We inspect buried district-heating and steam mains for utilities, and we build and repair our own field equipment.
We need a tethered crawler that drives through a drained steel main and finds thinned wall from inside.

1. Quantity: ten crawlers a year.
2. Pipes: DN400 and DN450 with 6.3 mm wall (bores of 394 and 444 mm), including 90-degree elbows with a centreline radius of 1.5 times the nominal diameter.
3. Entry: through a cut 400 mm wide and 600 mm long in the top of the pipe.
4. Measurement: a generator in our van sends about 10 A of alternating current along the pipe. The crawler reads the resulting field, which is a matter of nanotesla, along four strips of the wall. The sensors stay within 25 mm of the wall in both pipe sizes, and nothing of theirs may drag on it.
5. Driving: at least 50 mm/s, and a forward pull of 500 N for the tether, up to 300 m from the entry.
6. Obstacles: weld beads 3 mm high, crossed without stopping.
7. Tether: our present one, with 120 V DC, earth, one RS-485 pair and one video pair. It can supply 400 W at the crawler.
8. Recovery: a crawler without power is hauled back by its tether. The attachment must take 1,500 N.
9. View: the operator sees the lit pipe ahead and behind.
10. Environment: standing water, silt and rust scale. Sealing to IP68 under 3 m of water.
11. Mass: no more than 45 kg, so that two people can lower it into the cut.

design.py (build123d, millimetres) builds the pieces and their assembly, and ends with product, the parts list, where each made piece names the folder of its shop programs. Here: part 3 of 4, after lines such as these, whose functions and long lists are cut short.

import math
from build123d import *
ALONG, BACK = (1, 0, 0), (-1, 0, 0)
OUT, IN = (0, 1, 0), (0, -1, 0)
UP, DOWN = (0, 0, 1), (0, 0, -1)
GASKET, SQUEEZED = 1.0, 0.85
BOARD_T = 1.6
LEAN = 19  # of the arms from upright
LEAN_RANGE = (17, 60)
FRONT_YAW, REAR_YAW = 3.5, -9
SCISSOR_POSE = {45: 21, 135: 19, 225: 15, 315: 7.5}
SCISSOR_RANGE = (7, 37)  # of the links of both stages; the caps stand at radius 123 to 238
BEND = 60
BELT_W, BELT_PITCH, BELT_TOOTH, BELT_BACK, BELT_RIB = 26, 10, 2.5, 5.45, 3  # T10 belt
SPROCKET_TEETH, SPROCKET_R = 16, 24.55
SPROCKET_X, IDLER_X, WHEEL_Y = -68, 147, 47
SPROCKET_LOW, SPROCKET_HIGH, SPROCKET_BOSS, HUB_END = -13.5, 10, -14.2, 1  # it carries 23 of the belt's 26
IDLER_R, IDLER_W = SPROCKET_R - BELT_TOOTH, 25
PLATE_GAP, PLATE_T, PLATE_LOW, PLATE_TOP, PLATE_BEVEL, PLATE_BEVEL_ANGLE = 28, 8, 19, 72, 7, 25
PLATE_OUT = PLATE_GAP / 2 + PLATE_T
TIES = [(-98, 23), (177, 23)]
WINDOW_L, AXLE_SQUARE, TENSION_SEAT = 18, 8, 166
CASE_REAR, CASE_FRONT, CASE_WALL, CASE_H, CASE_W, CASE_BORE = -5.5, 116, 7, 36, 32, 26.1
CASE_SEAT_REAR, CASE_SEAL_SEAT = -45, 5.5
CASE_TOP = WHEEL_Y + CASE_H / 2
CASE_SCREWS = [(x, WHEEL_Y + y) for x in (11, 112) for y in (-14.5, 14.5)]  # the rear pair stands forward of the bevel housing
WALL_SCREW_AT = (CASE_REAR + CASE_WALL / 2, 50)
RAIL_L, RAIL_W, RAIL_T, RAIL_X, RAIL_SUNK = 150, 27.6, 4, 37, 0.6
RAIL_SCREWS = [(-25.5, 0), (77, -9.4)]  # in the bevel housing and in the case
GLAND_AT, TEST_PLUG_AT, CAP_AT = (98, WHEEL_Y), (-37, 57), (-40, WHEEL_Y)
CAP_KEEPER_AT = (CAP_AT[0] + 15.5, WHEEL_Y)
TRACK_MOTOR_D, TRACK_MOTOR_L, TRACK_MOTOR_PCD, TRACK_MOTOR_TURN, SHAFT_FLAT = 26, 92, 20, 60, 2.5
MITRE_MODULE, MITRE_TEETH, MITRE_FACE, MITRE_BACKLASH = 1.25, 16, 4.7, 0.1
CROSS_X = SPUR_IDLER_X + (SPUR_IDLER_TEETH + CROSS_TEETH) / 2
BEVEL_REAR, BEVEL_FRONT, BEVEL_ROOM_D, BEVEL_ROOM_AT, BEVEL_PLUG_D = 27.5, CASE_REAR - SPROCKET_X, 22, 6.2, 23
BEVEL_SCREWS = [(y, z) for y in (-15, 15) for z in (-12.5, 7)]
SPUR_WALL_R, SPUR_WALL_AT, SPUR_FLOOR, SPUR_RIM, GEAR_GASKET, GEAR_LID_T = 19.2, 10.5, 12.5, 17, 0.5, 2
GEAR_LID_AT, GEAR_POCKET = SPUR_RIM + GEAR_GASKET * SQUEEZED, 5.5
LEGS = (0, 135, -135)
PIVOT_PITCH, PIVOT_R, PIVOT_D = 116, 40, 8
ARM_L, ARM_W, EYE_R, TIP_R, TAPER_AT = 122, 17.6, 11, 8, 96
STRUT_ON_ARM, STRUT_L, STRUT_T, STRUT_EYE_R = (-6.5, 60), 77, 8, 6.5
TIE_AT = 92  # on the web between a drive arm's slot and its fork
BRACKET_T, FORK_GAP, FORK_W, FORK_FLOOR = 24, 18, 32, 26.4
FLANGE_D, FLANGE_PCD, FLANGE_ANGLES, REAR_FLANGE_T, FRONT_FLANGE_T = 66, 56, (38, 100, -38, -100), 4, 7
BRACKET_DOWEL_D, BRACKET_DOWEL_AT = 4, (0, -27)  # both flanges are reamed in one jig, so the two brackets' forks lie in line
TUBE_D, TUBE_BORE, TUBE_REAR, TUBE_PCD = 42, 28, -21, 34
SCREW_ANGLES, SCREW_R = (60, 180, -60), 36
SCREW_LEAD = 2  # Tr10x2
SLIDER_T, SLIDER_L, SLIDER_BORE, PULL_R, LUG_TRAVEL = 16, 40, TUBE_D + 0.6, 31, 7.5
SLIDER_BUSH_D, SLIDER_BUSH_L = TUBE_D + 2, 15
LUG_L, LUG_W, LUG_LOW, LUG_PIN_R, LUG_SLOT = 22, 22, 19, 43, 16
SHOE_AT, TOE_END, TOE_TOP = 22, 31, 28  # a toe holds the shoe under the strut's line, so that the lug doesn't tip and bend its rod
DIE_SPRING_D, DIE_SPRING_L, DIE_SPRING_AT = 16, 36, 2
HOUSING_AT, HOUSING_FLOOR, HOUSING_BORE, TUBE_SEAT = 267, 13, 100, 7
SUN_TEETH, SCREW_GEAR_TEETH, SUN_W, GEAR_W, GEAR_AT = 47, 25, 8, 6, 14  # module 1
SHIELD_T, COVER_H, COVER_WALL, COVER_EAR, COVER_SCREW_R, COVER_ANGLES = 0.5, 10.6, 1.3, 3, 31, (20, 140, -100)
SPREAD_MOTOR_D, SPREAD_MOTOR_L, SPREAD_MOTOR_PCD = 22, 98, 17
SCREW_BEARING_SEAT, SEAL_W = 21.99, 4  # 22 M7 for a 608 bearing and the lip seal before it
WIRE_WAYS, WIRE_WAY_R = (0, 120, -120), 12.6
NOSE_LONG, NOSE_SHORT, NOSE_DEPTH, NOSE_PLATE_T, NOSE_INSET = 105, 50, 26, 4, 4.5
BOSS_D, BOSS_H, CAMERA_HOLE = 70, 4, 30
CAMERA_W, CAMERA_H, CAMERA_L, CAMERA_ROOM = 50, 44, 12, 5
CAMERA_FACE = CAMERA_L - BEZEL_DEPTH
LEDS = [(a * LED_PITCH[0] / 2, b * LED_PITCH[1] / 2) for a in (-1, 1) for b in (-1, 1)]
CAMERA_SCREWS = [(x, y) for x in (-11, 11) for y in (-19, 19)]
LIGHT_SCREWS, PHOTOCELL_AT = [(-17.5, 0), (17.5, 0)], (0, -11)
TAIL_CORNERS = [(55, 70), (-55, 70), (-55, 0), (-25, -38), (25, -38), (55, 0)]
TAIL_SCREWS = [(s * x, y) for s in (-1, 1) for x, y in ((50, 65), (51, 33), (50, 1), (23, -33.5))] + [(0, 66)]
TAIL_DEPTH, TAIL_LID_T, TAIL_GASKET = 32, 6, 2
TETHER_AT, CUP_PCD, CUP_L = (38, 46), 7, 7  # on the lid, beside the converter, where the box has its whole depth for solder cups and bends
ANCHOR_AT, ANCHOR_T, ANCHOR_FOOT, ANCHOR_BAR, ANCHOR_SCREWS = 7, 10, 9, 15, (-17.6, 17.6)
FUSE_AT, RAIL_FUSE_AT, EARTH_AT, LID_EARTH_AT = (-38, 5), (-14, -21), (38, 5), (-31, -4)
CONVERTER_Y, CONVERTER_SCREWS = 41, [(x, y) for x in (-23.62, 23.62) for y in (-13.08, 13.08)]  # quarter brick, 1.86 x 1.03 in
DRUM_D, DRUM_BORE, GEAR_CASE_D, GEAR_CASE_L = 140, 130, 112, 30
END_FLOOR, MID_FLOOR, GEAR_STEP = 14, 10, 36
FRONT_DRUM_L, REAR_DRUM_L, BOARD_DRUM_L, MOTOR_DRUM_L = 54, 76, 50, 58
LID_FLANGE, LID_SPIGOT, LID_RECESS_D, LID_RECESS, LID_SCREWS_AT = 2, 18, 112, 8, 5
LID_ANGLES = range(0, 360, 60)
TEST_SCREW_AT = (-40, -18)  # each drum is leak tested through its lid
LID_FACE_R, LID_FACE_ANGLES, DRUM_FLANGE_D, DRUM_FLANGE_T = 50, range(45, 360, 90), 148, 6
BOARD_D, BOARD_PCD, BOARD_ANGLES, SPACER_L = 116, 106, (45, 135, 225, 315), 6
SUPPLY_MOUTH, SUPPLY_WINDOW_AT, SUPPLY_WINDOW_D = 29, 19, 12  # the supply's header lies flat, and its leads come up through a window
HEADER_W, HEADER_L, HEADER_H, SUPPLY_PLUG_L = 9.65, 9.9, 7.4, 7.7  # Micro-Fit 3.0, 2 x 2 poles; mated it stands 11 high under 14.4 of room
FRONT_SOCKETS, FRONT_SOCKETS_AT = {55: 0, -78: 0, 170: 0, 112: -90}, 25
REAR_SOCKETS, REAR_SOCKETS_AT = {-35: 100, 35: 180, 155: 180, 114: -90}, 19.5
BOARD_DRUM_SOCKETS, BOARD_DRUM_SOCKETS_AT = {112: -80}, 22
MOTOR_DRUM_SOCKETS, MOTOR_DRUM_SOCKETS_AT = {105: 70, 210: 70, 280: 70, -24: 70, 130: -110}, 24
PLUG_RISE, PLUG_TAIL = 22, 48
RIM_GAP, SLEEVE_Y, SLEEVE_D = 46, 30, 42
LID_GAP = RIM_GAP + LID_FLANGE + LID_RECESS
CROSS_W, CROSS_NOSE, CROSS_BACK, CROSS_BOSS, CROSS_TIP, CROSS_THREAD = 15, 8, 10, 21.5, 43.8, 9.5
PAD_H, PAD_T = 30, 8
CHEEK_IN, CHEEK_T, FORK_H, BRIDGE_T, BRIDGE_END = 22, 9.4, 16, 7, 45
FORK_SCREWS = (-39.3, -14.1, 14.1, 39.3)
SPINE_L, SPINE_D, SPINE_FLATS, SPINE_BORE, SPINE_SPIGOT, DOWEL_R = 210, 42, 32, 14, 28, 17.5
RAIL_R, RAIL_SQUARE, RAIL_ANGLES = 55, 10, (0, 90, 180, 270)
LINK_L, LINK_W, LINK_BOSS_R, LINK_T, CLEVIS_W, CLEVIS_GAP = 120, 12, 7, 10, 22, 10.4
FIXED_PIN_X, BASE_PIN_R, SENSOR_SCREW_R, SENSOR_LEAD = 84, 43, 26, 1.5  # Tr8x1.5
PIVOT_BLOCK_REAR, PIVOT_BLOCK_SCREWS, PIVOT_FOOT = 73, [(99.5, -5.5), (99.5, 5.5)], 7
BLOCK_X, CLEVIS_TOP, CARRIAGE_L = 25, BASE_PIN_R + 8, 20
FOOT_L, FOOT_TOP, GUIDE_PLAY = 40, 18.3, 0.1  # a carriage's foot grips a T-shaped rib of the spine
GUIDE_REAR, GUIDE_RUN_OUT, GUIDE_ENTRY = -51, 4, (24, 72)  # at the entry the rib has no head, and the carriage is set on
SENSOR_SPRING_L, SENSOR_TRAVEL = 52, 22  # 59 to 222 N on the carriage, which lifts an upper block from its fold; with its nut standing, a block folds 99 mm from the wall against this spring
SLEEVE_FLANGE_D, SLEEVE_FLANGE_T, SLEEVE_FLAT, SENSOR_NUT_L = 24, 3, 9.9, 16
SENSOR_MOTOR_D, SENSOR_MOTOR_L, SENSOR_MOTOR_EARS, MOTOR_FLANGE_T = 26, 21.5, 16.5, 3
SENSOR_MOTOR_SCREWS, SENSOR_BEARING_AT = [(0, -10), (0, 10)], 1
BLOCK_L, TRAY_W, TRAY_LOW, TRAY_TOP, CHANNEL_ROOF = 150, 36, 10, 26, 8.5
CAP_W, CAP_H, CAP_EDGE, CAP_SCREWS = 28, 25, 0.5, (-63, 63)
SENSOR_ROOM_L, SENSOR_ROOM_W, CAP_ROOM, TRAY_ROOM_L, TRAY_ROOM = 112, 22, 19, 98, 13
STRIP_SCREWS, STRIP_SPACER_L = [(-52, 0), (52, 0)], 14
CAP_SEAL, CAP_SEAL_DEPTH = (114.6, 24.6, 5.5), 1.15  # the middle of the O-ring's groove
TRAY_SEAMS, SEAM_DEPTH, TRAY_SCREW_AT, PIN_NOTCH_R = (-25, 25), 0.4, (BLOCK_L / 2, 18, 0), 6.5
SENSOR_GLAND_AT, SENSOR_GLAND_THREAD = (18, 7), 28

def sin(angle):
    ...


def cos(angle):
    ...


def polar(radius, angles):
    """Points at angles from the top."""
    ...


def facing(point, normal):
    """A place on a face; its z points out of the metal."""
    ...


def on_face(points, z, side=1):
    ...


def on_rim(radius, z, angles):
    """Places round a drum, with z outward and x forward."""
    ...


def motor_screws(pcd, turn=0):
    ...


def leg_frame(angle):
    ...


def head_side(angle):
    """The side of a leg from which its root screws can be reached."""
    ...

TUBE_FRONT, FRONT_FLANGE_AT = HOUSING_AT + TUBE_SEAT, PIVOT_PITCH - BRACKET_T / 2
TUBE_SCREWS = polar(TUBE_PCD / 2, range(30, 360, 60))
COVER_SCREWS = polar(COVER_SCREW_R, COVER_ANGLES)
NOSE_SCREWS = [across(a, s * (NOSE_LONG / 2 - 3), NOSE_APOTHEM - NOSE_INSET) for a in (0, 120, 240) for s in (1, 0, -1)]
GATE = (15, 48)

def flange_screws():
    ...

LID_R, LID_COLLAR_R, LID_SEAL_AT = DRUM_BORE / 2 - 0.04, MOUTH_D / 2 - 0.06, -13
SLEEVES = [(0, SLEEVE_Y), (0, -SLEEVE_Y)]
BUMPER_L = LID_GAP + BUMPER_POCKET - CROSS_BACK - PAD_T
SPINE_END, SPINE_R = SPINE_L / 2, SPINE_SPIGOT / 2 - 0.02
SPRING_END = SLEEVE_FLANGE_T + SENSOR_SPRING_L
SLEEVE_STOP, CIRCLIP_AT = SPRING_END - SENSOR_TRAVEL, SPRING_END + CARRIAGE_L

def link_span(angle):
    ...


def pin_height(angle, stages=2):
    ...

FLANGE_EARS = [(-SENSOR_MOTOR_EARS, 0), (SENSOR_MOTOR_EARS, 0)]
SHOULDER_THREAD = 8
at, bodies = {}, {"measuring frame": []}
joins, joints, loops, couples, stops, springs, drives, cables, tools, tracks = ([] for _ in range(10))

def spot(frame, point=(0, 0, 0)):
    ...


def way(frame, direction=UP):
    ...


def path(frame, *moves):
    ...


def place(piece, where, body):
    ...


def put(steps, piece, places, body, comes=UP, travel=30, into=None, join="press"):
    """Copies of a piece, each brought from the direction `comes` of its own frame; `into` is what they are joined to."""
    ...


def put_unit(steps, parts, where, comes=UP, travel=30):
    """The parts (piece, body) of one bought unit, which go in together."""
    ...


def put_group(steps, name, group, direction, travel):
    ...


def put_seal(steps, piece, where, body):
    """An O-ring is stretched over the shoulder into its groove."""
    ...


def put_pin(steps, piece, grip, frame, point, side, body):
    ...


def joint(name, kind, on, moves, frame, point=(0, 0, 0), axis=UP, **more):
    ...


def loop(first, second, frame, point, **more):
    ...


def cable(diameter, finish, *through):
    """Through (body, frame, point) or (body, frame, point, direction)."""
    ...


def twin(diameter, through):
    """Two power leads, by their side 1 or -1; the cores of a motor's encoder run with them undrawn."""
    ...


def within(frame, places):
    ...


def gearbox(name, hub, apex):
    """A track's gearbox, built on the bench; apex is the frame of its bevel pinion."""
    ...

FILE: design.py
def track_unit(name, frame):
    case, wheel, idler, rotor = (f"{name} {part}" for part in ("track", "sprocket", "idler", "motor shaft"))
    steps, train, roller, plug = ([] for _ in range(4))
    face = frame * Pos(CASE_REAR + CASE_WALL, WHEEL_Y) * Rot(0, -90, 0)
    hub, axle, half_tooth = frame * Pos(SPROCKET_X, WHEEL_Y), frame * Pos(IDLER_X, WHEEL_Y), 180 / MITRE_TEETH
    apex = hub * Plane(origin=(CROSS_X, 0, 0), x_dir=DOWN, z_dir=ALONG).location * Rot(0, 0, half_tooth)

    housing = put(train, "Motor case", frame, case)
    put(train, "Lip seal 6", face * Pos(0, 0, CASE_WALL - CASE_SEAL_SEAT), case, into=housing)
    motor = [place("Track motor", face * Rot(0, 0, TRACK_MOTOR_TURN), case), place("Track motor shaft", face * Rot(0, 0, 180 - half_tooth), rotor)]
    train.append({"put": motor, "from": way(frame, ALONG), "travel": 150})
    put(train, "Sealing screw", within(face, on_face(motor_screws(TRACK_MOTOR_PCD, TRACK_MOTOR_TURN), CASE_WALL)), case)
    put(train, "Track socket", frame * Pos(*GLAND_AT, CASE_W / 2), case)  # wired to the motor through the case's open end
    put_group(train, f"{name} gearbox", gearbox(name, hub, apex), way(frame, BACK), 30)  # on liquid gasket
    put(train, "Cap screw M3x45", [hub * facing((BEVEL_REAR, y, z), BACK) for y, z in BEVEL_SCREWS], case, travel=100)
    mouth = frame * facing((CASE_FRONT, WHEEL_Y, 0), ALONG)
    put(plug, "Case plug", mouth, case)
    put_seal(plug, "Plug O-ring", mouth * Pos(0, 0, -9.8), case)
    put_group(train, f"{name} case plug", plug, way(mouth), 20)
    put(train, "Slide rail", frame * Pos(RAIL_X, CASE_TOP) * Rot(-90, 0, 0), case)
    put(train, "Flat screw M3x8", [frame * facing((x, CASE_TOP + RAIL_T - RAIL_SUNK, z), OUT) for x, z in RAIL_SCREWS], case)

    put(train, "Key", hub, wheel, ALONG, 10)
    sprocket = put(train, "Sprocket", hub, wheel, DOWN, 40)  # with the cap plate off it slides away again, and the lip seal can be changed
    put_unit(train, (("6800 inner ring", wheel), ("6800 outer ring", case)), hub * facing((0, 0, SPROCKET_BOSS), DOWN))

    rim = put(roller, "Idler", axle, idler)
    for side in (-1, 1):
        if side > 0:
            put(roller, "Idler sleeve", axle, case)
        _, outer = put_unit(roller, (("6800 inner ring", case), ("6800 outer ring", idler)), axle * facing((0, 0, side * (IDLER_W / 2 - 5)), (0, 0, side)))
        joins.append([outer, rim, "press"])
    put(roller, "Idler axle", axle, case, travel=50)
    put(roller, "Idler spacer", [axle * facing((0, 0, side * IDLER_W / 2), (0, 0, side)) for side in (-1, 1)], case)

    plate = put(steps, "Cap plate", frame * Pos(0, 0, -PLATE_GAP / 2), case)
    put(steps, "Inspection cap", frame * facing((*CAP_AT, -PLATE_OUT), DOWN), case, into=plate)
    put(steps, "Button screw M3x5", frame * facing((*CAP_KEEPER_AT, -PLATE_OUT), DOWN), case)
    put_group(steps, f"{name} drive train", train, way(frame), 50)
    put_group(steps, f"{name} idler", roller, way(frame), 50)
    belt = put(steps, "Belt", frame, case, travel=45)
    put(steps, "Tie bar", [frame * Pos(*p) for p in TIES], case, travel=40)
    put(steps, "Flat screw M3x12", within(frame, on_face(CASE_SCREWS + TIES, -PLATE_OUT, -1)), case)
    put(steps, "Gland plate", frame * Pos(0, 0, PLATE_GAP / 2), case)
    put(steps, "Flat screw M3x12", within(frame, on_face([*CASE_SCREWS, *TIES, WALL_SCREW_AT], PLATE_OUT)), case)
    put(steps, "Cap screw M3x25", [frame * facing((TENSION_SEAT, WHEEL_Y, side * (PLATE_OUT - PLATE_T / 2)), ALONG) for side in (-1, 1)], case, travel=50)
    put(steps, "Test plug", frame * Pos(*TEST_PLUG_AT, GEAR_LID_AT + GEAR_LID_T), case)
    gland = frame * Pos(*GLAND_AT, PLATE_OUT)
    steps.append({"put": [place("Gland elbow", gland, case), place("Gland nut", gland * facing((0, -12, 7), IN), case)], "from": way(frame), "travel": 20})

    joint(f"{name} idler", "hinge", case, idler, axle, axis=DOWN)
    couples.append({"follows": f"{name} idler", "drive": f"{name} track", "between": [rim, sprocket], "belt": belt})
    drives.append({"joint": f"{name} track", "by": motor, "rated": 4, "peak": 5, "speed": 126})  # 9 W at the sprocket; six give 940 N
    tracks.append(f"{name} track")
    return steps


def strut_pin(lean):
    x, y = STRUT_ON_ARM
    return PIVOT_PITCH + x * cos(lean) + y * sin(lean), PIVOT_R - x * sin(lean) + y * cos(lean)


def lug_pin(lean):
    x, y = strut_pin(lean)
    return x + math.sqrt(STRUT_L**2 - (y - LUG_PIN_R) ** 2)


SLIDER_AT = lug_pin(LEAN) - LUG_L / 2 - SLIDER_L
SPREAD_RANGE = [round(lug_pin(lean) - lug_pin(LEAN), 1) for lean in LEAN_RANGE]
LEG_NAMES = dict(zip(LEGS, ("top", "left", "right")))


def at_rest():
    """The joints that only the pipe moves."""
    names = [f"{name} leg spring" for name in LEG_NAMES.values()] + ["yaw", "pitch"]
    return {f"{end} {name}": 0 for end in ("front", "rear") for name in names} | {f"{sensor_name(angle)} spring": 0 for angle in SCISSOR_POSE}


def sensor_name(angle):
    return f"sensor {angle // 90 + 1}"


def sensors_at(rise):
    """The nuts' travel at which all scissors stand at that angle, with their springs at rest."""
    travel = {sensor_name(angle): round(link_span(pose) - link_span(rise), 2) for angle, pose in SCISSOR_POSE.items()}
    return travel | {f"{name} spring": 0 for name in travel}


def track_frame(module, angle):
    return module * leg_frame(angle) * Pos(ARM_L * sin(LEAN), PIVOT_R + ARM_L * cos(LEAN))


def leg(steps, end, module, angle):
    name, base, frame, side = f"{end} {LEG_NAMES[angle]}", f"{end} frame", module * leg_frame(angle), head_side(angle)
    track = track_frame(module, angle)
    for x, piece in ((0, "Follower arm"), (PIVOT_PITCH, "Drive arm")):
        body, root, group = f"{name} {piece.lower()}", frame * Pos(x, PIVOT_R) * Rot(0, 0, -LEAN), []
        link = put(group, piece, root, body)
        put(group, "Bush 8x18", root, body, into=link)
        put(group, "Bush 8x25", root * Pos(0, ARM_L), body, into=link)
        if end == "front" and x:  # it holds the track's lead
            group.append({"put": [place("Cable tie", root * Pos(0, TIE_AT) * Rot(90, 0, 0), body)], "in_place": "tied"})
            joins.append([*group[-1]["put"], link, "tie"])
        put_group(steps, body, group, way(root, OUT), 40)
        put(steps, "Shoulder screw 8x25", frame * facing((x, PIVOT_R, side * FORK_W / 2), (0, 0, side)), base, travel=38)
        joint(body, "hinge", base, body, root, axis=DOWN)
    (x, y), low, group = strut_pin(LEAN), (lug_pin(LEAN), LUG_PIN_R), []
    eye = frame * Pos(*low) * Rot(0, 0, math.degrees(math.atan2(y - low[1], x - low[0])))
    strut = put(group, "Strut", eye, f"{name} strut")
    put(group, "Bush 6x8", [eye, eye * Pos(STRUT_L, 0)], f"{name} strut", into=strut)
    steps += [{"group": f"{name} strut", "steps": group}, {"put": [f"@{name} strut"], "path": path(frame, (28, 3, 0), (0, 0, side * 90))}]
    put_pin(steps, "Clevis pin", LUG_W, frame, low, side, f"{name} lug")
    put_pin(steps, "Arm pin", ARM_W, frame * Pos(x, y) * Rot(0, 0, 70), (0, 0), side, f"{name} drive arm")
    put_group(steps, f"{name} track", track_unit(name, track), way(frame, OUT), 40)
    put(steps, "Shoulder screw 8x35", within(track, on_face([(0, 0), (PIVOT_PITCH, 0)], 1 - PLATE_OUT, -1)), f"{name} track", travel=50)
    joint(f"{name} track pivot", "hinge", f"{name} follower arm", f"{name} track", track)
    joint(f"{name} strut", "hinge", f"{name} lug", f"{name} strut", eye)
    loop(f"{name} track", f"{name} drive arm", track, (PIVOT_PITCH, 0, 0))
    loop(f"{name} strut", f"{name} drive arm", frame, (x, y, 0))


def slider_group(end, module):
    steps, body, frame = [], f"{end} slider", module * Pos(0, 0, SLIDER_AT)
    slider = put(steps, "Slider", frame, body)
    put(steps, "Bush 42x15", frame * Pos(0, 0, SLIDER_BUSH_L / 2), body, DOWN, into=slider)
    nuts = put(steps, "Lead nut", within(frame, on_face(polar(SCREW_R, SCREW_ANGLES), SLIDER_T)), body, travel=45, into=slider, join="glue")  # retaining compound
    for angle in LEGS:
        name, axis = f"{end} {LEG_NAMES[angle]}", frame * Pos(*polar(PULL_R, [angle])[0])
        saddle, seat = [], frame * leg_frame(angle) * Pos(SLIDER_L, 0)
        lug = put(saddle, "Lug", seat, f"{name} lug")
        put(saddle, "Lug shoe", seat * Pos(SHOE_AT, 0) * Rot(-90, 0, 0), f"{name} lug", DOWN, 15, into=lug)
        put_group(steps, f"{name} lug", saddle, way(frame), 30)
        spring = put(steps, "Die spring", axis * Pos(0, 0, DIE_SPRING_AT), body, DOWN, 45)
        rod = put(steps, "Pull rod", axis, f"{name} lug", DOWN, 55)
        joint(f"{name} leg spring", "slide", body, f"{name} lug", axis, (0, 0, SLIDER_L), range=[0, LUG_TRAVEL],
              after={other: 0 for other in (*at_rest(), f"{end} spread") if other != f"{name} leg spring"})
        stops.extend([{"joint": f"{name} leg spring", "at": 0, "between": [lug, slider]},
                      {"joint": f"{name} leg spring", "at": LUG_TRAVEL, "between": [rod, slider]}])
        springs.append({"copy": spring, "from": [f"{name} lug", spot(axis, (0, 0, DIE_SPRING_AT))], "to": [body, spot(axis, (0, 0, DIE_SPRING_AT + DIE_SPRING_L))]})
    return steps, nuts


def drive_module(end, module, back, front):
    """back: the piece and the place of the housing at the rear end of the central tube; front: the piece at its front end."""
    steps, head, base, floor = [], [], f"{end} frame", module * Pos(0, 0, HOUSING_AT)
    holes = polar(FLANGE_PCD / 2, FLANGE_ANGLES)
    tube = put(steps, "Central tube", module, base)
    for z, side in ((BRACKET_T / 2 + REAR_FLANGE_T, -1), (FRONT_FLANGE_AT - FRONT_FLANGE_T, 1)):
        put(steps, "Bracket dowel", within(module, on_face([BRACKET_DOWEL_AT], z, side)), base, into=tube)
    put(steps, "Arm bracket", module, base, DOWN, 40)
    put_seal(steps, "Tube O-ring", module * Pos(0, 0, TUBE_REAR + 4), base)
    steps.append({"put": [place(*back, base)], "from": way(module, DOWN), "travel": 30})
    put(steps, "Cap screw M5x35", within(module, on_face(holes, BRACKET_T / 2 + REAR_FLANGE_T)), base, travel=38)
    bracket = put(steps, "Arm bracket", module * Pos(0, 0, PIVOT_PITCH), base, travel=180)
    put(steps, "Cap screw M5x25", within(module, on_face(holes, PIVOT_PITCH + BRACKET_T / 2 - 5.5)), base)
    put(steps, "Bush 6x8", within(module, on_face(polar(SCREW_R, SCREW_ANGLES), PIVOT_PITCH + BRACKET_T / 2 - 4)), base, into=bracket)
    group, nuts = slider_group(end, module)
    put_group(steps, f"{end} slider", group, way(module), 150)
    put_seal(steps, "Tube O-ring", module * Pos(0, 0, TUBE_FRONT - 3.5), base)
    joint(f"{end} spread", "slide", base, f"{end} slider", module, (0, 0, SLIDER_AT), range=SPREAD_RANGE, after=at_rest())

    housing = put(head, front, floor, base)
    motor = put_unit(head, (("Spread motor", base), ("Spread motor shaft", f"{end} sun")), floor * Pos(0, 0, TUBE_SEAT), DOWN)
    put(head, "Flat screw M3x12", within(floor, on_face(motor_screws(SPREAD_MOTOR_PCD), HOUSING_FLOOR)), base)
    spindles = []
    for k, (angle, centre) in enumerate(zip(SCREW_ANGLES, polar(SCREW_R, SCREW_ANGLES)), 1):
        mesh = angle + 90
        axis = floor * Pos(*centre) * Rot(0, 0, mesh + 180 + (mesh * SUN_TEETH + 180) / SCREW_GEAR_TEETH)
        body = f"{end} screw {k}"
        spindles.append((body, axis, put(steps, "Lead screw", axis, body, travel=160)))
        _, outer = put_unit(head, (("608 inner ring", body), ("608 outer ring", base)), axis * Pos(0, 0, SEAL_W), DOWN)
        joins.append([outer, housing, "press"])
        put(head, "Lip seal 10", axis * facing((0, 0, SEAL_W), DOWN), base, into=housing)  # its lip faces the water, and the bearing runs dry
        joint(body, "hinge", base, body, axis)
    put_group(steps, f"{end} gear housing", head, way(module), 120)
    put(steps, "Flat screw M3x12", within(floor, on_face(TUBE_SCREWS, HOUSING_FLOOR)), base)
    put(steps, "Wire shield", floor * Pos(0, 0, HOUSING_FLOOR), base, travel=70)
    sun = put(steps, "Sun gear", floor * Pos(0, 0, GEAR_AT), f"{end} sun", travel=70, into=motor[1], join="glue")
    joint(f"{end} sun", "hinge", base, f"{end} sun", floor)
    for k, (body, axis, lead_screw) in enumerate(spindles):
        gear = put(steps, "Screw gear", axis * Pos(0, 0, GEAR_AT), body, travel=70)
        put(steps, "Button screw M4x8", axis * Pos(0, 0, GEAR_AT + GEAR_W), body)
        couples.append({"follows": body, "drive": f"{end} spread", "ratio": -360 / SCREW_LEAD, "between": [lead_screw, nuts[k]], "unit": True})
        if k == 0:
            couples.append({"follows": f"{end} sun", "drive": body, "ratio": -SCREW_GEAR_TEETH / SUN_TEETH, "between": [sun, gear]})
    cover = floor * Pos(0, 0, HOUSING_FLOOR + SHIELD_T)
    put(steps, "Gear cover", cover, base, travel=70)
    put(steps, "Button screw M3x8", within(cover, on_face(COVER_SCREWS, COVER_EAR)), base)
    drives.append({"joint": f"{end} spread", "by": motor, "rated": 1200, "peak": 1500, "speed": 5})  # 2.4 N m at the gearhead, 3.6 with gritty screws
    for angle in LEGS:
        leg(steps, end, module, angle)
    return steps


def camera(steps, name, face, body):
    """On a cover's outer face."""
    group, frame = [], face * Pos(0, 0, SQUEEZED)
    housing = put(group, "Camera housing", frame, body)
    web = frame * Pos(0, 0, CAMERA_ROOM)
    put(group, "LED lens", within(web, on_face(LEDS, 0)), body, into=housing, join="glue")
    put(group, "Camera glass", frame * Pos(0, 0, CAMERA_FACE - 1.5), body, into=housing, join="glue")
    put(group, "Light board", web * Pos(0, 0, -BOARD_T), body, DOWN)
    put(group, "Cap screw M2x4", within(web, on_face(LIGHT_SCREWS, -BOARD_T, -1)), body)
    put(group, "Camera module", web, body, DOWN)
    put(steps, "Camera gasket", face * Pos(0, 0, (SQUEEZED - GASKET) / 2), body)
    put_group(steps, name, group, way(face), 20)
    cable(1, "black rubber", (body, web, (5, 0, -9), DOWN), (body, web, (8, 0, -12), ALONG), (body, web, (LIGHT_PORT, 0, -9), UP), (body, web, (LIGHT_PORT, 0, -BOARD_T), UP))
    return web


def nose(steps, module, body):
    group, rim = [], module * Pos(0, 0, HOUSING_AT + NOSE_DEPTH)
    plate = rim * Pos(0, 0, SQUEEZED)
    boss = plate * Pos(0, 0, NOSE_PLATE_T + SQUEEZED)
    put(group, "Nose plate", plate, body)
    put(group, "Boss gasket", boss * Pos(0, 0, -(SQUEEZED + GASKET) / 2), body)
    put(group, "Camera boss", boss, body)
    web = camera(group, "nose camera", boss * Pos(0, 0, BOSS_H), body)
    put(group, "Flat screw M3x16", within(plate, on_face(CAMERA_SCREWS, 0, -1)), body)
    put(steps, "Nose gasket", rim * Pos(0, 0, (SQUEEZED - GASKET) / 2), body)
    put_group(steps, "nose cover", group, way(module), 20)
    put(steps, "Flat screw M3x12", within(plate, on_face(NOSE_SCREWS, NOSE_PLATE_T)), body)
    return web


def earth_lug(steps, face, body):
    """On a toothed washer; gives the place of what clamps it."""
    put(steps, "Toothed washer", face, body)
    put(steps, "Earth lug", face * Pos(0, 0, 0.5), body)
    return face * Pos(0, 0, 1.3)


def tail(steps, box, body):
    group, rim = [], box * Pos(0, 0, -TAIL_DEPTH) * Rot(0, 180, 0)
    cover, brick = rim * Pos(0, 0, TAIL_GASKET * SQUEEZED), box * Pos(0, CONVERTER_Y, -END_FLOOR) * Rot(0, 180, 0)
    put(steps, "Converter", brick, body)
    put(steps, "Cap screw M3x18", within(brick, on_face(CONVERTER_SCREWS, 13)), body)
    fuse, rail_fuse, earth = (box * Pos(*p, -END_FLOOR) * Rot(0, 180, 0) for p in (FUSE_AT, RAIL_FUSE_AT, EARTH_AT))
    put(steps, "Fuse holder", fuse, body)
    put(steps, "Rail fuse holder", rail_fuse * Rot(0, 0, 90), body)
    put(steps, "Button screw M3x8", [fuse * Pos(0, 0, 2), rail_fuse * Pos(0, 0, 2)], body)
    put(steps, "Button screw M4x8", earth_lug(steps, earth, body), body)
    put(group, "Tail lid", cover, body)
    put(group, "Earth stud", cover * Pos(*LID_EARTH_AT, TAIL_LID_T), body)
    put(group, "Nut M4", earth_lug(group, cover * Pos(*LID_EARTH_AT) * Rot(0, 180, 0), body), body)
    put(group, "Tether socket", cover * Pos(*TETHER_AT, TAIL_LID_T), body)
    web = camera(group, "tail camera", cover * Pos(0, 0, TAIL_LID_T), body)
    put(group, "Flat screw M3x12", within(cover, on_face(CAMERA_SCREWS, 0, -1)), body)
    put(steps, "Tail gasket", rim * Pos(0, 0, TAIL_GASKET * (SQUEEZED - 1) / 2), body)
    put_group(steps, "tail cover", group, way(rim), 20)
    put(steps, "Flat screw M3x12", within(cover, on_face(TAIL_SCREWS, TAIL_LID_T)), body)
    anchor, foot = [], box * Pos(0, TAIL_CORNERS[3][1], -ANCHOR_AT)
    hang = foot * Pos(0, 5.9 - ANCHOR_BAR) * Rot(0, 90, 0)
    eye = put(anchor, "Tether anchor", foot, body)
    hook = place("Carabiner", hang, body)
    anchor.append({"put": [hook], "turn": {"at": spot(hang, (0, -10, 0)), "axis": way(hang), "angle": -90}, "path": path(hang, (20, 0, 0), (0, -20, 0), (0, 0, 30))})
    put(anchor, "Carabiner gate", hang * facing((-10, -GATE[0], 0), IN), body, way(facing((0, 0, 0), IN).inverse(), BACK), 15)
    put_group(steps, "tether anchor", anchor, way(box, IN), 15)
    put(steps, "Cap screw M5x16", [foot * facing((x, -ANCHOR_FOOT, 0), IN) for x in ANCHOR_SCREWS], body)
    joins.append([hook, eye, "linked"])
    return web, brick


def board(steps, piece, floor, body):
    """A round board on its spacers, with its ports toward the lid; gives the frame of that side."""
    holes = polar(BOARD_PCD / 2, BOARD_ANGLES)
    put(steps, "Board spacer", within(floor, on_face(holes, 0)), body, travel=45)
    put(steps, piece, floor * Pos(0, 0, SPACER_L), body, travel=45)
    put(steps, "Button screw M3x12", within(floor, on_face(holes, SPACER_L + BOARD_T)), body)
    return floor * Pos(0, 0, SPACER_L + BOARD_T)


def drive_board(steps, floor, body, supplied=False):
    """Only the rear one has the supply's plug; the front one is fed by the bus."""
    top = board(steps, "Drive board", floor, body)
    header = put(steps, "Supply header", top * Pos(0, SUPPLY_MOUTH), body, into=f"Drive board-{len(at['Drive board'])}", join="solder")
    if supplied:
        lead = place("Supply plug", top * Pos(0, SUPPLY_MOUTH), body)
        steps.append({"put": [lead], "path": path(top, (0, -8, 0), (0, 0, 40))})
        joins.append([lead, header, "snap"])
    return top


def sockets(steps, module, z, angles, body, diameter=DRUM_D):
    """The sockets of an open drum; the last is the bus's. Gives each plug's frame by its angle."""
    plugs = {a: module * p * Rot(0, 0, angles[a]) for a, p in zip(angles, on_rim(diameter / 2 - 1, z, angles))}
    for k, where in enumerate(plugs.values(), 1):
        put(steps, "Socket" if k < len(plugs) else "Bus socket", where, body, travel=10)
    return plugs


def plug_in(steps, plugs, body):
    for k, where in enumerate(plugs.values(), 1):
        put(steps, "Angled plug" if k < len(plugs) else "Bus plug", where, body, travel=12)


def close_drum(steps, name, mouth, body, posts):
    """A lid with its half of a coupling; gives the lid and its posts, if it has any."""
    group, standing, face = [], [], mouth * Pos(0, 0, -LID_RECESS)
    cover = put(group, "Post lid" if posts else "Fork lid", mouth, body)
    put_seal(group, "Lid O-ring", mouth * Pos(0, 0, LID_SEAL_AT), body)
    put(group, "Test screw", face * Pos(*TEST_SCREW_AT), body)
    if posts:
        for k, seat in enumerate(face * Pos(*p) for p in SLEEVES):
            sleeve = []
            post = put(sleeve, "Coupling post", seat, body)
            put(sleeve, "Bush 8x10", seat * facing((0, 0, LID_GAP), OUT), body, into=post)
            put(sleeve, "Bellows", seat, body, DOWN, 45)
            standing.append(post)
            put_seal(sleeve, "Post O-ring", seat * Pos(0, 0, -2.4), body)
            put_group(group, f"{name} post {k + 1}", sleeve, way(face), 20)
        put(group, "Flat screw M5x16", within(mouth, on_face(SLEEVES, -LID_SPIGOT, -1)), body)
    else:
        holder = put(group, "Coupling fork", face, body)
        put(group, "Bush 8x8", [face * facing((s * (CHEEK_IN + CHEEK_T / 2), 0, LID_GAP), (s, 0, 0)) for s in (1, -1)], body, travel=12, into=holder)
        put(group, "Flat screw M4x12", within(face, on_face([(x, 0) for x in FORK_SCREWS], BRIDGE_T)), body)
        put(group, "Flat screw M2x6", within(face, on_face(polar(LID_FACE_R, LID_FACE_ANGLES), 0)), body)
    put_group(steps, name, group, way(mouth), 25)
    put(steps, "Flat screw M3x12", within(mouth, on_rim(DRUM_D / 2, -LID_SCREWS_AT, LID_ANGLES)), body)
    return cover, standing

def scissor(steps, module, angle, carriage_steps):
    name, base, frame, rise = sensor_name(angle), "measuring frame", module * leg_frame(angle), SCISSOR_POSE[angle]
    near, top = FIXED_PIN_X - link_span(rise), pin_height(rise)
    lower, upper = (((near + FIXED_PIN_X) / 2, pin_height(rise, stages)) for stages in (0.5, 1.5))
    rear_knee, front_knee = ((x, pin_height(rise, 1)) for x in (near, FIXED_PIN_X))
    fixed, moving, hinged, sliding = (f"{name} {kind} link" for kind in ("fixed", "moving", "hinged", "sliding"))
    group, pusher = [], f"{name} nut"
    on_screw = lambda x: frame * Plane(origin=(x, SENSOR_SCREW_R, 0), x_dir=DOWN, z_dir=ALONG).location
    flange = on_screw(near - CARRIAGE_L / 2 - SPRING_END)
    sleeve = put(group, "Nut sleeve", flange, pusher)
    nut = put(group, "Sensor nut", flange, pusher, DOWN, into=sleeve, join="glue")
    spring = put(group, "Sensor spring", flange * Pos(0, 0, SLEEVE_FLANGE_T), pusher, travel=80)
    carriage = put(group, "Carriage", frame * Pos(near, 0), f"{name} carriage", ALONG)
    circlip = place("Circlip", flange * Pos(0, 0, CIRCLIP_AT), pusher)
    group.append({"put": [circlip], "in_place": "opened"})
    spindle = put(group, "Sensor screw", on_screw(-SPINE_END - MID_FLOOR), f"{name} screw", DOWN, 200)
    entry = sum(GUIDE_ENTRY) / 2 - (FOOT_L - CARRIAGE_L) / 2
    carriage_steps += [{"group": f"{name} carriage", "steps": group}, {"put": [f"@{name} carriage"], "path": path(frame, (entry - near, 0, 0), (0, 50, 0))}]
    group = []
    block = put(group, "Pivot block", frame, base)
    put(group, "Bush 6x8", frame * facing((PIVOT_BLOCK_REAR + 4, SENSOR_SCREW_R, 0), BACK), base, into=block)
    put_group(carriage_steps, f"{name} pivot block", group, way(frame, ALONG), 45)
    put(carriage_steps, "Cap screw M3x12", [frame * facing((x, SPINE_FLATS / 2 + PIVOT_FOOT, z), OUT) for x, z in PIVOT_BLOCK_SCREWS], base)

    put(steps, "Scissor link", frame * Pos(*lower) * Rot(0, 0, -rise), fixed, way(Rot(0, 0, rise), OUT))
    put_pin(steps, "Clevis pin", CLEVIS_W, frame, (FIXED_PIN_X, BASE_PIN_R), 1, base)
    steps.append({"put": [place("Scissor link", frame * Pos(*lower) * Rot(0, 0, rise) * Rot(0, 180, 0), moving)], "path": path(frame, (-16, 0, 0), (0, 120, 0))})
    put_pin(steps, "Clevis pin", CLEVIS_W, frame, (near, BASE_PIN_R), 1, f"{name} carriage")
    put_pin(steps, "Scissor pin", LINK_T, frame, lower, 1, fixed)
    put(steps, "Scissor link", frame * Pos(*upper) * Rot(0, 0, rise) * Rot(180, 0, 0), hinged, way(Rot(0, 0, rise), IN), 60)
    steps.append({"put": [place("Scissor link", frame * Pos(*upper) * Rot(0, 0, 180 - rise), sliding)], "path": path(frame, (0, 0, 14), (0, 120, 0))})
    for point, link in ((rear_knee, fixed), (front_knee, sliding), (upper, sliding)):
        put_pin(steps, "Scissor pin", LINK_T, frame, point, 1, link)
    group, body, head = [], f"{name} block", frame * Pos(BLOCK_X, top)
    seal = head * Pos(0, TRAY_TOP) * Rot(-90, 0, 0)
    strip = seal * Pos(0, 0, STRIP_SPACER_L + BOARD_T) * Rot(180, 0, 0)
    put(group, "Sensor carrier", head, body)
    gland = head * facing((-BLOCK_L / 2, *SENSOR_GLAND_AT), BACK)
    put(group, "Sensor gland", gland, body)
    put(group, "Button screw M3x5", head * facing(TRAY_SCREW_AT, ALONG), body)
    put(group, "Sensor spacer", within(seal, on_face(STRIP_SCREWS, 0)), body)
    put(group, "Sensor board", strip, body, DOWN)
    put(group, "Cap screw M2x20", within(strip, on_face(STRIP_SCREWS, 0, -1)), body)
    put(group, "Sensor gasket", seal * Pos(0, 0, -CAP_SEAL_DEPTH / 2), body)
    cap = put(group, "Sensor cap", seal, body)
    put(group, "Flat screw M3x25", [head * facing((x, CHANNEL_ROOF, 0), IN) for x in CAP_SCREWS], body)
    put_group(steps, body, group, way(frame, OUT), 30)
    put_pin(steps, "Clevis pin", CLEVIS_W, frame * Pos(FIXED_PIN_X, top) * Rot(0, 0, 180), (0, 0), 1, body)
    put_pin(steps, "Clevis pin", CLEVIS_W, frame * Pos(near, top) * Rot(0, 0, 180), (0, 0), 1, sliding)

    travel = [round(link_span(rise) - link_span(a), 2) for a in SCISSOR_RANGE]
    joint(name, "slide", base, pusher, flange, range=travel, after=at_rest())
    joint(f"{name} spring", "slide", pusher, f"{name} carriage", flange, (0, 0, SPRING_END), range=[-SENSOR_TRAVEL, 0],
          after={other: 0 for other in at_rest() if other != f"{name} spring"} | {name: travel[1]})
    stops.extend([{"joint": f"{name} spring", "at": 0, "between": [carriage, circlip]},
                  {"joint": f"{name} spring", "at": -SENSOR_TRAVEL, "between": [carriage, sleeve]}])
    springs.append({"copy": spring, "from": [pusher, spot(flange, (0, 0, SLEEVE_FLANGE_T))], "to": [f"{name} carriage", spot(flange, (0, 0, SPRING_END))]})
    joint(f"{name} screw", "hinge", base, f"{name} screw", on_screw(-SPINE_END - MID_FLOOR))
    couples.append({"follows": f"{name} screw", "drive": name, "ratio": -360 / SENSOR_LEAD, "between": [spindle, nut], "unit": True})
    joint(moving, "hinge", f"{name} carriage", moving, frame, (near, BASE_PIN_R, 0))
    joint(fixed, "hinge", base, fixed, frame, (FIXED_PIN_X, BASE_PIN_R, 0))
    joint(hinged, "hinge", fixed, hinged, frame, (*rear_knee, 0))
    joint(sliding, "hinge", moving, sliding, frame, (*front_knee, 0))
    joint(body, "hinge", hinged, body, frame, (FIXED_PIN_X, top, 0))
    loop(fixed, moving, frame, (*lower, 0))
    loop(hinged, sliding, frame, (*upper, 0))
    loop(body, sliding, frame, (near, top, 0), type="slot", along=way(frame, ALONG))
    tools.append({"on": cap, "at": spot(seal, (0, 0, CAP_H)), "payload_kg": 1.5})
    cable(2, "white rubber", (body, gland, (0, 0, -6), DOWN), (body, head, (-TRAY_ROOM_L / 2 - 2, *SENSOR_GLAND_AT), ALONG), (body, strip, (SENSOR_PORT, 0, BOARD_T), DOWN))
    return gland


def measuring_module(module):
    steps, links, bearings, base = [], [], [], "measuring frame"
    front, rear = module * Pos(0, 0, SPINE_END), module * Pos(0, 0, -SPINE_END) * Rot(0, 180, 0)
    spine = put(steps, "Spine", module, base)
    for end in (front, rear):
        put(steps, "Dowel", end * Pos(0, DOWEL_R, -5), base, into=spine)
        put_seal(steps, "Spine O-ring", end * Pos(0, 0, 3.5), base)
    glands = {angle: scissor(links, module, angle, steps) for angle in SCISSOR_POSE}
    faces = {sensor_name(a): module * Rot(0, 0, a) * Pos(0, SENSOR_SCREW_R, -SPINE_END - MID_FLOOR) for a in SCISSOR_POSE}
    drum = put(bearings, "Motor drum", rear, base)
    for name, face in faces.items():
        _, outer = put_unit(bearings, (("686 inner ring", f"{name} screw"), ("686 outer ring", base)), face * Pos(0, 0, SENSOR_BEARING_AT))
        joins.append([outer, drum, "press"])
        put(bearings, "Lip seal 8", face * Pos(0, 0, MID_FLOOR - SEAL_W), base, into=drum)
    put_group(steps, "motor drum", bearings, way(rear), 20)  # over the screws' plain ends: no thread passes a seal
    for name, face in faces.items():
        group, back = [], face * Pos(0, 0, -MOTOR_FLANGE_T)
        put(group, "Motor flange", back, base)
        motor = put_unit(group, (("Sensor motor", base), ("Sensor motor shaft", f"{name} screw")), back, DOWN)
        put(group, "Flat screw M2x6", within(face, on_face(SENSOR_MOTOR_SCREWS, 0)), base)
        put_group(steps, f"{name} motor", group, way(rear), 60)
        put(steps, "Button screw M3x8", within(back, on_face(FLANGE_EARS, 0, -1)), base)
        drives.append({"joint": name, "by": motor, "rated": 165, "peak": 330, "speed": 0.6})  # 0.18 N m at 24 rpm
    steps += links
    put(steps, "Tie rail", [module * Rot(0, 0, a) * Pos(0, RAIL_R) for a in RAIL_ANGLES], base)
    for end in (rear, front):
        if end is front:
            put(steps, "Board drum", front, base)
        put(steps, "Bonded seal", within(end, on_face(polar(RAIL_R, RAIL_ANGLES), MID_FLOOR)), base)
        put(steps, "Button screw M5x20", within(end, on_face(polar(RAIL_R, RAIL_ANGLES), MID_FLOOR + 1)), base)
        put(steps, "Flat screw M2x6", within(end, flange_screws()), base, travel=12)
    front_plugs = sockets(steps, module, SPINE_END + BOARD_DRUM_SOCKETS_AT, BOARD_DRUM_SOCKETS, base)
    rear_plugs = sockets(steps, module, -SPINE_END - MOTOR_DRUM_SOCKETS_AT, MOTOR_DRUM_SOCKETS, base)
    top = board(steps, "Measuring board", front * Pos(0, 0, MID_FLOOR), base)
    forks = [close_drum(steps, name, end * Pos(0, 0, length), base, False) for name, end, length in
             (("board drum lid", front, BOARD_DRUM_L), ("motor drum lid", rear, MOTOR_DRUM_L))]
    plug_in(steps, front_plugs, base)
    plug_in(steps, rear_plugs, base)
    return steps, top, rear_plugs | front_plugs, glands, forks


def cross(steps, end, frame):
    """The cross goes onto a drive module's posts; its z looks at them."""
    name = put(steps, "Coupling cross", frame, f"{end} cross", DOWN, 40)
    put(steps, "Shoulder screw 8x20", [frame * facing((0, s * CROSS_TIP, 0), (0, s, 0)) for s in (1, -1)], f"{end} cross", travel=35)
    for centre in SLEEVES:
        pad = frame * facing((*centre, -CROSS_BACK - PAD_T), DOWN)
        bumper = put(steps, "Bumper", pad, f"{end} cross", into=name, join="glue")
        springs.append({"copy": bumper, "from": [f"{end} cross", spot(pad)], "to": ["measuring frame", spot(pad, (0, 0, BUMPER_L))]})
    return name


def pitch_screws(steps, end, frame):
    put(steps, "Shoulder screw 8x10", [frame * facing((s * (CROSS_BOSS + 10), 0, 0), (s, 0, 0)) for s in (1, -1)], f"{end} cross", travel=25)


AXIS_HEIGHT = (PIVOT_R + ARM_L * cos(LEAN) + WHEEL_Y + SPROCKET_R + BELT_BACK + BELT_RIB + BELT_W / 2) * sin(45)
FRONT = Pos(0, HOUSING_AT + NOSE_DEPTH + SQUEEZED + NOSE_PLATE_T, AXIS_HEIGHT) * Rot(90, 0, 0)
HALF_COUPLING = RIM_GAP + LID_FLANGE
RIMS_MEET = 2 * math.degrees(math.atan2(RIM_GAP, DRUM_D / 2 - 0.5))  # the bend at which two lids touch
FRONT_CROSS = FRONT * Pos(0, 0, -BRACKET_T / 2 - FRONT_DRUM_L - HALF_COUPLING) * Rot(0, FRONT_YAW, 0)
MIDDLE = FRONT_CROSS * Pos(0, 0, -HALF_COUPLING - BOARD_DRUM_L - SPINE_END)
REAR_CROSS = MIDDLE * Pos(0, 0, -SPINE_END - MOTOR_DRUM_L - HALF_COUPLING) * Rot(0, 180, 0)
REAR = REAR_CROSS * Rot(0, 180 + REAR_YAW, 0) * Pos(0, 0, -HALF_COUPLING - REAR_DRUM_L - HOUSING_AT)
FRONT_DRUM_AT, TAIL_AT = FRONT * Pos(0, 0, -BRACKET_T / 2) * Rot(0, 180, 0), REAR * Pos(0, 0, -BRACKET_T / 2)

# Where the leads meet the boards
PORT_R, SENSOR_PORT, LIGHT_PORT = 41, -44, 10.5
MOTOR_PORTS, BUS_PORT, CAMERA_PORT, TETHER_PORT = (-30, 30, 180, 120), -120, -75, -150
SENSOR_PORTS = {45: (15, 45), 135: (135, 165), 225: (-165, -135), 315: (-45, -15)}  # sensors, motor
MEASURING_BUS_PORTS = (90, -90)
SENSOR_LOOPS = {  # slack for each block's whole stroke, clear of the other plugs: radius, angle from the block, station
    45: [(114, 9, -126), (94, -10, -146), (92, -32, -138), (117, -26, -112), (137, -6, -98)],
    135: [(130, 32, -128), (150, 22, -158), (140, 6, -160), (134, 1, -116)],
    225: [(118, 4, -132), (124, -16, -156), (132, -28, -132), (130, -8, -102)],
    315: [(126, -18, -148), (122, 0, -170), (122, 15, -140), (106, 8, -96)],
}
LEAD, PALE = "black rubber", "#cbb98f rubber"


def round_point(radius, angle, z):
    return (*polar(radius, [angle])[0], z)


def port(body, top, angle):
    return body, top, round_point(PORT_R, angle, 0), DOWN


def tail_end(body, plug, sign=1):
    """Where a lead leaves an angled plug, or with -1 enters it."""
    return body, plug, (PLUG_TAIL, 0, PLUG_RISE), (sign, 0, 0)


def inner_end(body, plug, sign=-1):
    return body, plug, (0, 0, -4.5), (0, 0, sign)


def coil(body, frame, centre, radius, start, turns):
    """Spare lead, tied in a coil that faces forward."""
    return [(body, frame, (centre[0] + radius * cos(a), centre[1] + radius * sin(a), centre[2] + abs(a - start) / 45))
            for a in range(start, start + round(360 * turns), 45 if turns > 0 else -45)]


def track_lead(end, module, angle, plug, *between, finish=PALE):
    body, track = f"{end} {LEG_NAMES[angle]} track", track_frame(module, angle)
    gland, motor_end = track * Pos(*GLAND_AT, PLATE_OUT), CASE_REAR + CASE_WALL + TRACK_MOTOR_L
    cable(3.8, finish, tail_end(f"{end} frame", plug), *between, (body, gland, (0, -23, 7), OUT), (body, gland, (0, -6, 7), OUT))
    inside = [(GLAND_AT[0], CASE_W / 2 - 4, DOWN), (motor_end + 10, 5), (motor_end + 15, -1.5, DOWN), (motor_end + 9, -7.5, BACK), (motor_end, -7.5, BACK)]
    twin(1.2, lambda side: [(body, track, (x, WHEEL_Y + 1.5 * side, z), *heading) for x, z, *heading in inside])


def wire_way(body, module, angle, start):
    """Forward beside the spread motor, under the wire shield and up outside the gear cover."""
    floor = module * Pos(0, 0, HOUSING_AT)
    return [(body, module, round_point(WIRE_WAY_R, angle, start), UP), (body, floor, round_point(WIRE_WAY_R, angle, 6), UP),
            (body, floor, round_point(WIRE_WAY_R + 5.5, angle, 11.6), round_point(1, angle, 0)), (body, floor, round_point(27, angle, 11.6), round_point(1, angle, 0)),
            (body, floor, round_point(33, angle, 18), UP)]


def over_board(body, top, angle):
    """Up through a board's middle and down to a port."""
    return [(body, top, round_point(5, angle, 0), UP), (body, top, round_point(14, angle, 11), round_point(1, angle, 0)),
            (body, top, round_point(PORT_R - 9, angle, 11), round_point(1, angle, 0)), port(body, top, angle)]


def backward(stops):
    return [(*stop[:3], *(tuple(-v for v in d) for d in stop[3:])) for stop in stops[::-1]]


def wire_front(top, plugs, web):
    body, motor_end = "front frame", HOUSING_AT + TUBE_SEAT - SPREAD_MOTOR_L
    for socket, angle in zip(FRONT_SOCKETS, (*MOTOR_PORTS[:3], BUS_PORT)):
        turn = (angle + socket + 180) % 360 - 180
        arc = [(body, top, round_point(52, -socket + turn * k / 4, 10.5)) for k in (1, 2, 3)] if abs(turn) > 35 else [(body, top, round_point(51, -socket + turn / 2, 9))]
        cable(3.5, LEAD, inner_end(body, plugs[socket]), *arc, port(body, top, angle))
    twin(1.4, lambda side: [(body, FRONT, (3 * side, 0, motor_end), DOWN), (body, FRONT, (side, 0, 0), DOWN), *over_board(body, top, MOTOR_PORTS[3] + 4 * side)])
    cable(1.8, LEAD, *backward(over_board(body, top, CAMERA_PORT)), (body, FRONT, (0, 6, 20), UP), *wire_way(body, FRONT, 0, motor_end - 20),
          (body, FRONT, (0, 26, HOUSING_AT + 25.4), IN), (body, FRONT, (0, 8, HOUSING_AT + 25.4), IN), (body, web, (0, 0, -9), UP))
    top_leg, right, left, _ = plugs.values()
    track_lead("front", FRONT, 0, top_leg, (body, FRONT, (-70, 68, 70)), *coil("front top drive arm", FRONT, (-42, 108, 112), 27, 225, 1.9))
    track_lead("front", FRONT, 135, left, (body, FRONT, (-42, -76, 56)), (body, FRONT, (-84, -34, 84)), *coil("front left drive arm", FRONT, (-112, -42, 160), 29, 45, 1.9),
               ("front left drive arm", FRONT, (-78, -46, 192)), ("front left drive arm", FRONT, (-58, -72, 190)), ("front left drive arm", FRONT, (-68, -108, 150)))
    track_lead("front", FRONT, -135, right, (body, FRONT, (90, 6, 56)), ("front right drive arm", FRONT, (102, -28, 110)),
               ("front right drive arm", FRONT, (104, -52, 160)), ("front right drive arm", FRONT, (112, -70, 164)), ("front right drive arm", FRONT, (124, -84, 143)))


def wire_rear(top, plugs, web, brick):
    body, motor_end = "rear frame", HOUSING_AT + TUBE_SEAT - SPREAD_MOTOR_L

    def to_port(start, angle):
        """In above the gear cover, and up through the board."""
        return [(body, REAR, round_point(24, start, HOUSING_AT + 32), round_point(-1, start, 0)), *over_board(body, top, angle)]

    for socket, angle in zip(REAR_SOCKETS, (*MOTOR_PORTS[:3], BUS_PORT)):
        cable(2.5, LEAD, inner_end(body, plugs[socket]), (body, REAR, round_point(42.5, socket, HOUSING_AT + 27), UP),
              (body, REAR, round_point(34.5, socket, HOUSING_AT + 35), round_point(-1, socket, 0)), *over_board(body, top, angle))
    twin(1.4, lambda side: [(body, REAR, round_point(3, -120 + 30 * side, motor_end), DOWN), (body, REAR, round_point(8, -120 + 6 * side, motor_end - 8), round_point(1, -120, 0)),
                            *wire_way(body, REAR, -120 + 3.2 * side, motor_end), *to_port(-120 + 3.2 * side, MOTOR_PORTS[3] - 4 * side)])
    socket, brick_top, fuse_top, (fuse_x, fuse_y) = -TAIL_DEPTH - TAIL_GASKET * SQUEEZED, -END_FLOOR - 13, -END_FLOOR - 12, FUSE_AT

    def in_tail(*points):
        return [(body, TAIL_AT, *point) for point in points]

    def service_loop(cup, lane, reach, back):
        """From a solder cup out over the converter and back, so that the lid lifts 80 mm with its leads on."""
        x, y = polar(CUP_PCD / 2, [cup])[0]
        x, y, over = x - TETHER_AT[0], y + TETHER_AT[1], (socket + brick_top) / 2
        return in_tail(((x, y, socket + CUP_L), UP), ((x, (y + lane) / 2, -END_FLOOR - 5), OUT), ((x, lane, over + 5), DOWN), ((x + 5, lane, over), ALONG),
                       ((reach, lane, over), ALONG), ((reach + (lane - back) / 2, (lane + back) / 2, over), IN), ((reach, back, over), BACK))

    lug, stud = (EARTH_AT[0], EARTH_AT[1] + 10, -END_FLOOR - 2), (-LID_EARTH_AT[0], LID_EARTH_AT[1] + 10, socket + 2)
    cable(1.6, "red rubber", *service_loop(60, 58, 20, 40), *in_tail(((-28, 40, -30.4), BACK), ((fuse_x, fuse_y + 28, fuse_top), UP)))
    cable(1.6, "red rubber", *in_tail(((fuse_x, fuse_y + 8, fuse_top), DOWN), ((-31, 20, -30.5),), ((-22, 33, brick_top), UP)))
    cable(1.6, "blue rubber", *service_loop(-120, 56, 20, 46), *in_tail(((-16, 46, -30.8), BACK), ((-22, 46, brick_top), UP)))
    cable(1.6, "#9ac72a rubber", *service_loop(0, 60, 32, 38)[:-1], *in_tail(((43, 30, -29), IN), (lug, IN)))
    cable(1.6, "#9ac72a rubber", *in_tail((lug, OUT), ((36, 50, -16.5), OUT), ((35, 56, -22), DOWN), ((34, 50, -27.5), IN), (stud, IN)))
    cable(1.8, "grey rubber", *in_tail(((-TETHER_AT[0], TETHER_AT[1] - CUP_PCD / 2, socket + CUP_L), UP), ((-32, 37, -20), IN), ((-31, 20, -20), IN), ((-24, 14, -20), ALONG),
                                       ((18, 19, -19), ALONG), ((24, 19, -24.5), DOWN), ((18, 19, -30), BACK), ((-6, 18, -29), BACK), ((-12, 10, -23),), ((-6, 4, -END_FLOOR), UP)),
          *wire_way(body, REAR, 116, 100), *to_port(116, TETHER_PORT))
    fuse_in, fuse_out = ((RAIL_FUSE_AT[0] + x, RAIL_FUSE_AT[1] + 5, -END_FLOOR - 7) for x in (28, 8))
    cable(1.8, "red rubber", (body, brick, (-18, -18.5, 7), IN), *in_tail(((18, 0, -21), IN), (fuse_in, IN)))
    twin(1.8, lambda side: [*(in_tail((fuse_out, OUT)) if side > 0 else [(body, brick, (3, -18.5, 7), IN)]), (body, TAIL_AT, (-side, 2, -END_FLOOR), UP),
                            *wire_way(body, REAR, 3.2 * side, 60), (body, top, (-1.5 * side, 24, -11), IN), (body, top, (-1.5 * side, SUPPLY_WINDOW_AT - 4, -3), UP),
                            (body, top, (-1.5 * side, SUPPLY_MOUTH - SUPPLY_PLUG_L, HEADER_H / 2 - 1.5 * side), OUT)])
    spare = [(body, REAR, round_point(10, 120 + 90 * k, 4 * k - 16)) for k in range(9)]  # two turns of the camera's lead lie in the tube
    cable(1.8, LEAD, (body, web, (0, 0, -9), DOWN), *spare, (body, REAR, round_point(9, 170, 30), UP), *wire_way(body, REAR, 124, 100), *to_port(124, CAMERA_PORT))
    track_lead("rear", REAR, 0, plugs[35], (body, REAR, (-56, 58, 185)), ("rear top drive arm", REAR, (-46, 100, 142)))
    track_lead("rear", REAR, 135, plugs[155], (body, REAR, (-20, -76, 185)), ("rear left drive arm", REAR, (-44, -104, 140)))
    track_lead("rear", REAR, -135, plugs[-35], (body, REAR, (112, 4, 258)), (body, REAR, (120, -36, 196)), ("rear right drive arm", REAR, (112, -66, 146)), finish="white rubber")


def wire_middle(top, plugs, glands, front_bus, rear_bus):
    body, back = "measuring frame", -SPINE_END - MID_FLOOR

    def through_spine(angle):
        return [(body, MIDDLE, round_point(4.8, angle, back - 2), UP), (body, MIDDLE, round_point(4.8, angle, SPINE_END), UP), *over_board(body, top, angle)]

    def from_socket(socket, angle):
        lane = 90 * round(socket / 90)
        return [inner_end(body, plugs[socket]), (body, MIDDLE, round_point(48, (socket + lane) / 2, back - 15)),
                (body, MIDDLE, round_point(22, lane, back - 16), round_point(-1, lane, 0)), *through_spine(angle)]

    for (angle, (sensors, motor)), socket in zip(SENSOR_PORTS.items(), MOTOR_DRUM_SOCKETS):
        cable(1.8, LEAD, *from_socket(socket, sensors))
        twin(1, lambda side: [(body, MIDDLE, round_point(SENSOR_SCREW_R - SENSOR_MOTOR_D / 2, angle, back - 20 + side), round_point(-1, angle, 0)), *through_spine(motor + 5 * side)])
        cable(3.5, PALE, tail_end(body, plugs[socket]), (body, plugs[socket], (PLUG_TAIL + 22, 5, PLUG_RISE - 2)),
              *((body, MIDDLE, round_point(radius, angle + turn, z)) for radius, turn, z in SENSOR_LOOPS[angle]), (f"{sensor_name(angle)} block", glands[angle], (0, 0, 18), DOWN))
    *_, rear_socket, front_socket = plugs
    cable(3.5, LEAD, *from_socket(rear_socket, MEASURING_BUS_PORTS[1]))
    cable(3.5, LEAD, inner_end(body, plugs[front_socket]), (body, top, round_point(51, 102, 10)), port(body, top, MEASURING_BUS_PORTS[0]))
    cable(5, "white rubber", tail_end("front frame", front_bus), ("front cross", FRONT_CROSS, (-44, -138, 66)), ("front cross", FRONT_CROSS, (-30, -164, 0)),
          (body, MIDDLE, (-42, -140, 136)), tail_end(body, plugs[front_socket], -1))
    cable(5, "white rubber", tail_end(body, plugs[rear_socket]), (body, MIDDLE, (-16, -124, -166)), ("rear cross", REAR_CROSS, (14, -160, 0)),
          ("rear frame", REAR, (-10, -130, HOUSING_AT + 26)), tail_end("rear frame", rear_bus, -1))


def whole_robot():
    steps = drive_module("front", FRONT, ("Front drum", FRONT_DRUM_AT), "Nose box")
    nose_web = nose(steps, FRONT, "front frame")
    front_plugs = sockets(steps, FRONT, -BRACKET_T / 2 - FRONT_SOCKETS_AT, FRONT_SOCKETS, "front frame")
    front_board = drive_board(steps, FRONT_DRUM_AT * Pos(0, 0, END_FLOOR), "front frame")
    posts = [close_drum(steps, "front drum lid", FRONT_DRUM_AT * Pos(0, 0, FRONT_DRUM_L), "front frame", True)]
    plug_in(steps, front_plugs, "front frame")
    crosses = [cross(steps, "front", FRONT_CROSS)]

    middle, middle_board, middle_plugs, glands, forks = measuring_module(MIDDLE)
    put_group(steps, "measuring module", middle, way(MIDDLE, DOWN), 80)
    pitch_screws(steps, "front", FRONT_CROSS)

    rear = drive_module("rear", REAR, ("Tail box", TAIL_AT), "Rear drum")
    tail_web, brick = tail(rear, TAIL_AT, "rear frame")
    rear_plugs = sockets(rear, REAR, HOUSING_AT + REAR_SOCKETS_AT, REAR_SOCKETS, "rear frame", GEAR_CASE_D)
    rear_board = drive_board(rear, REAR * Pos(0, 0, HOUSING_AT + GEAR_STEP), "rear frame", supplied=True)
    posts.append(close_drum(rear, "rear drum lid", REAR * Pos(0, 0, HOUSING_AT + REAR_DRUM_L), "rear frame", True))
    plug_in(rear, rear_plugs, "rear frame")
    crosses.append(cross(rear, "rear", REAR_CROSS))
    put_group(steps, "rear module", rear, way(MIDDLE, DOWN), 80)
    pitch_screws(steps, "rear", REAR_CROSS)

    for k, (end, frame, yaw) in enumerate((("front", FRONT_CROSS, -FRONT_YAW), ("rear", REAR_CROSS, REAR_YAW))):
        (middle_lid, _), (drive_lid, standing), name = forks[k], posts[k], crosses[k]
        pitch = round(math.degrees(math.acos(cos(RIMS_MEET) / cos(yaw))), 1)
        joint(f"{end} pitch", "hinge", "measuring frame", f"{end} cross", frame, axis=ALONG, range=[-pitch, pitch], holds_by="load",
              after=sensors_at(SCISSOR_RANGE[0]))  # the pipe bends it; a sharp elbow is taken with the blocks folded
        joint(f"{end} yaw", "hinge", f"{end} cross", f"{end} frame", frame, axis=OUT, range=[-BEND - yaw, BEND - yaw], holds_by="load",
              after=sensors_at(SCISSOR_RANGE[0]))
        for side in (-1, 1):
            stops.append({"joint": f"{end} yaw", "at": side * BEND - yaw, "between": [name, standing[0]]})
            stops.append({"joint": f"{end} pitch", "at": side * pitch, "between": [drive_lid, middle_lid]})
    wire_front(front_board, front_plugs, nose_web)
    wire_middle(middle_board, middle_plugs, glands, *(list(plugs.values())[-1] for plugs in (front_plugs, rear_plugs)))
    wire_rear(rear_board, rear_plugs, tail_web, brick)
    return steps


def made(name, material, finish, **more):
    return {name: {"folder": name.lower().replace(" ", "_"), "material": material, "finish": finish, **more}}


def thread(male, size, pitch, start, end):
    return {"male": male, "d": size, "pitch": pitch, "from": list(start), "to": list(end)}


def bought(name, finish, material, grams, *threads):
    return {"bought": name, "finish": finish, "material": material, "grams": grams, **({"threads": list(threads)} if threads else {})}


def standard(name, finish="stainless steel"):
    return {"bought": name, "finish": finish}


def socket(kind):
    return bought(f"M12 panel socket, {kind}, IP68", "black plastic", "brass C360", 14, thread(True, 12, 1, (0, 0, 0), (0, 0, -4.5)), thread(True, 12, 1, (0, 0, 4), (0, 0, 12)))


def plug(kind):
    return bought(f"M12 angled plug, {kind}, IP68", "black rubber", "PA6", 38, thread(False, 12, 1, (0, 0, 4), (0, 0, 12)))


def shoulder_screw(length):
    return bought(f"shoulder screw 8 x {length}, thread M6 x {SHOULDER_THREAD}, A2", "stainless steel", STAINLESS, round(0.4 * (length + 18)),
                  thread(True, 6, 1, (0, 0, -length), (0, 0, -length - SHOULDER_THREAD)))


def bush(hole, length):
    return bought(f"polymer plain bush {hole} x {hole + 2} x {length}", "dark grey plastic", "acetal (POM)", round(0.0045 * (hole + 1) * length, 1))
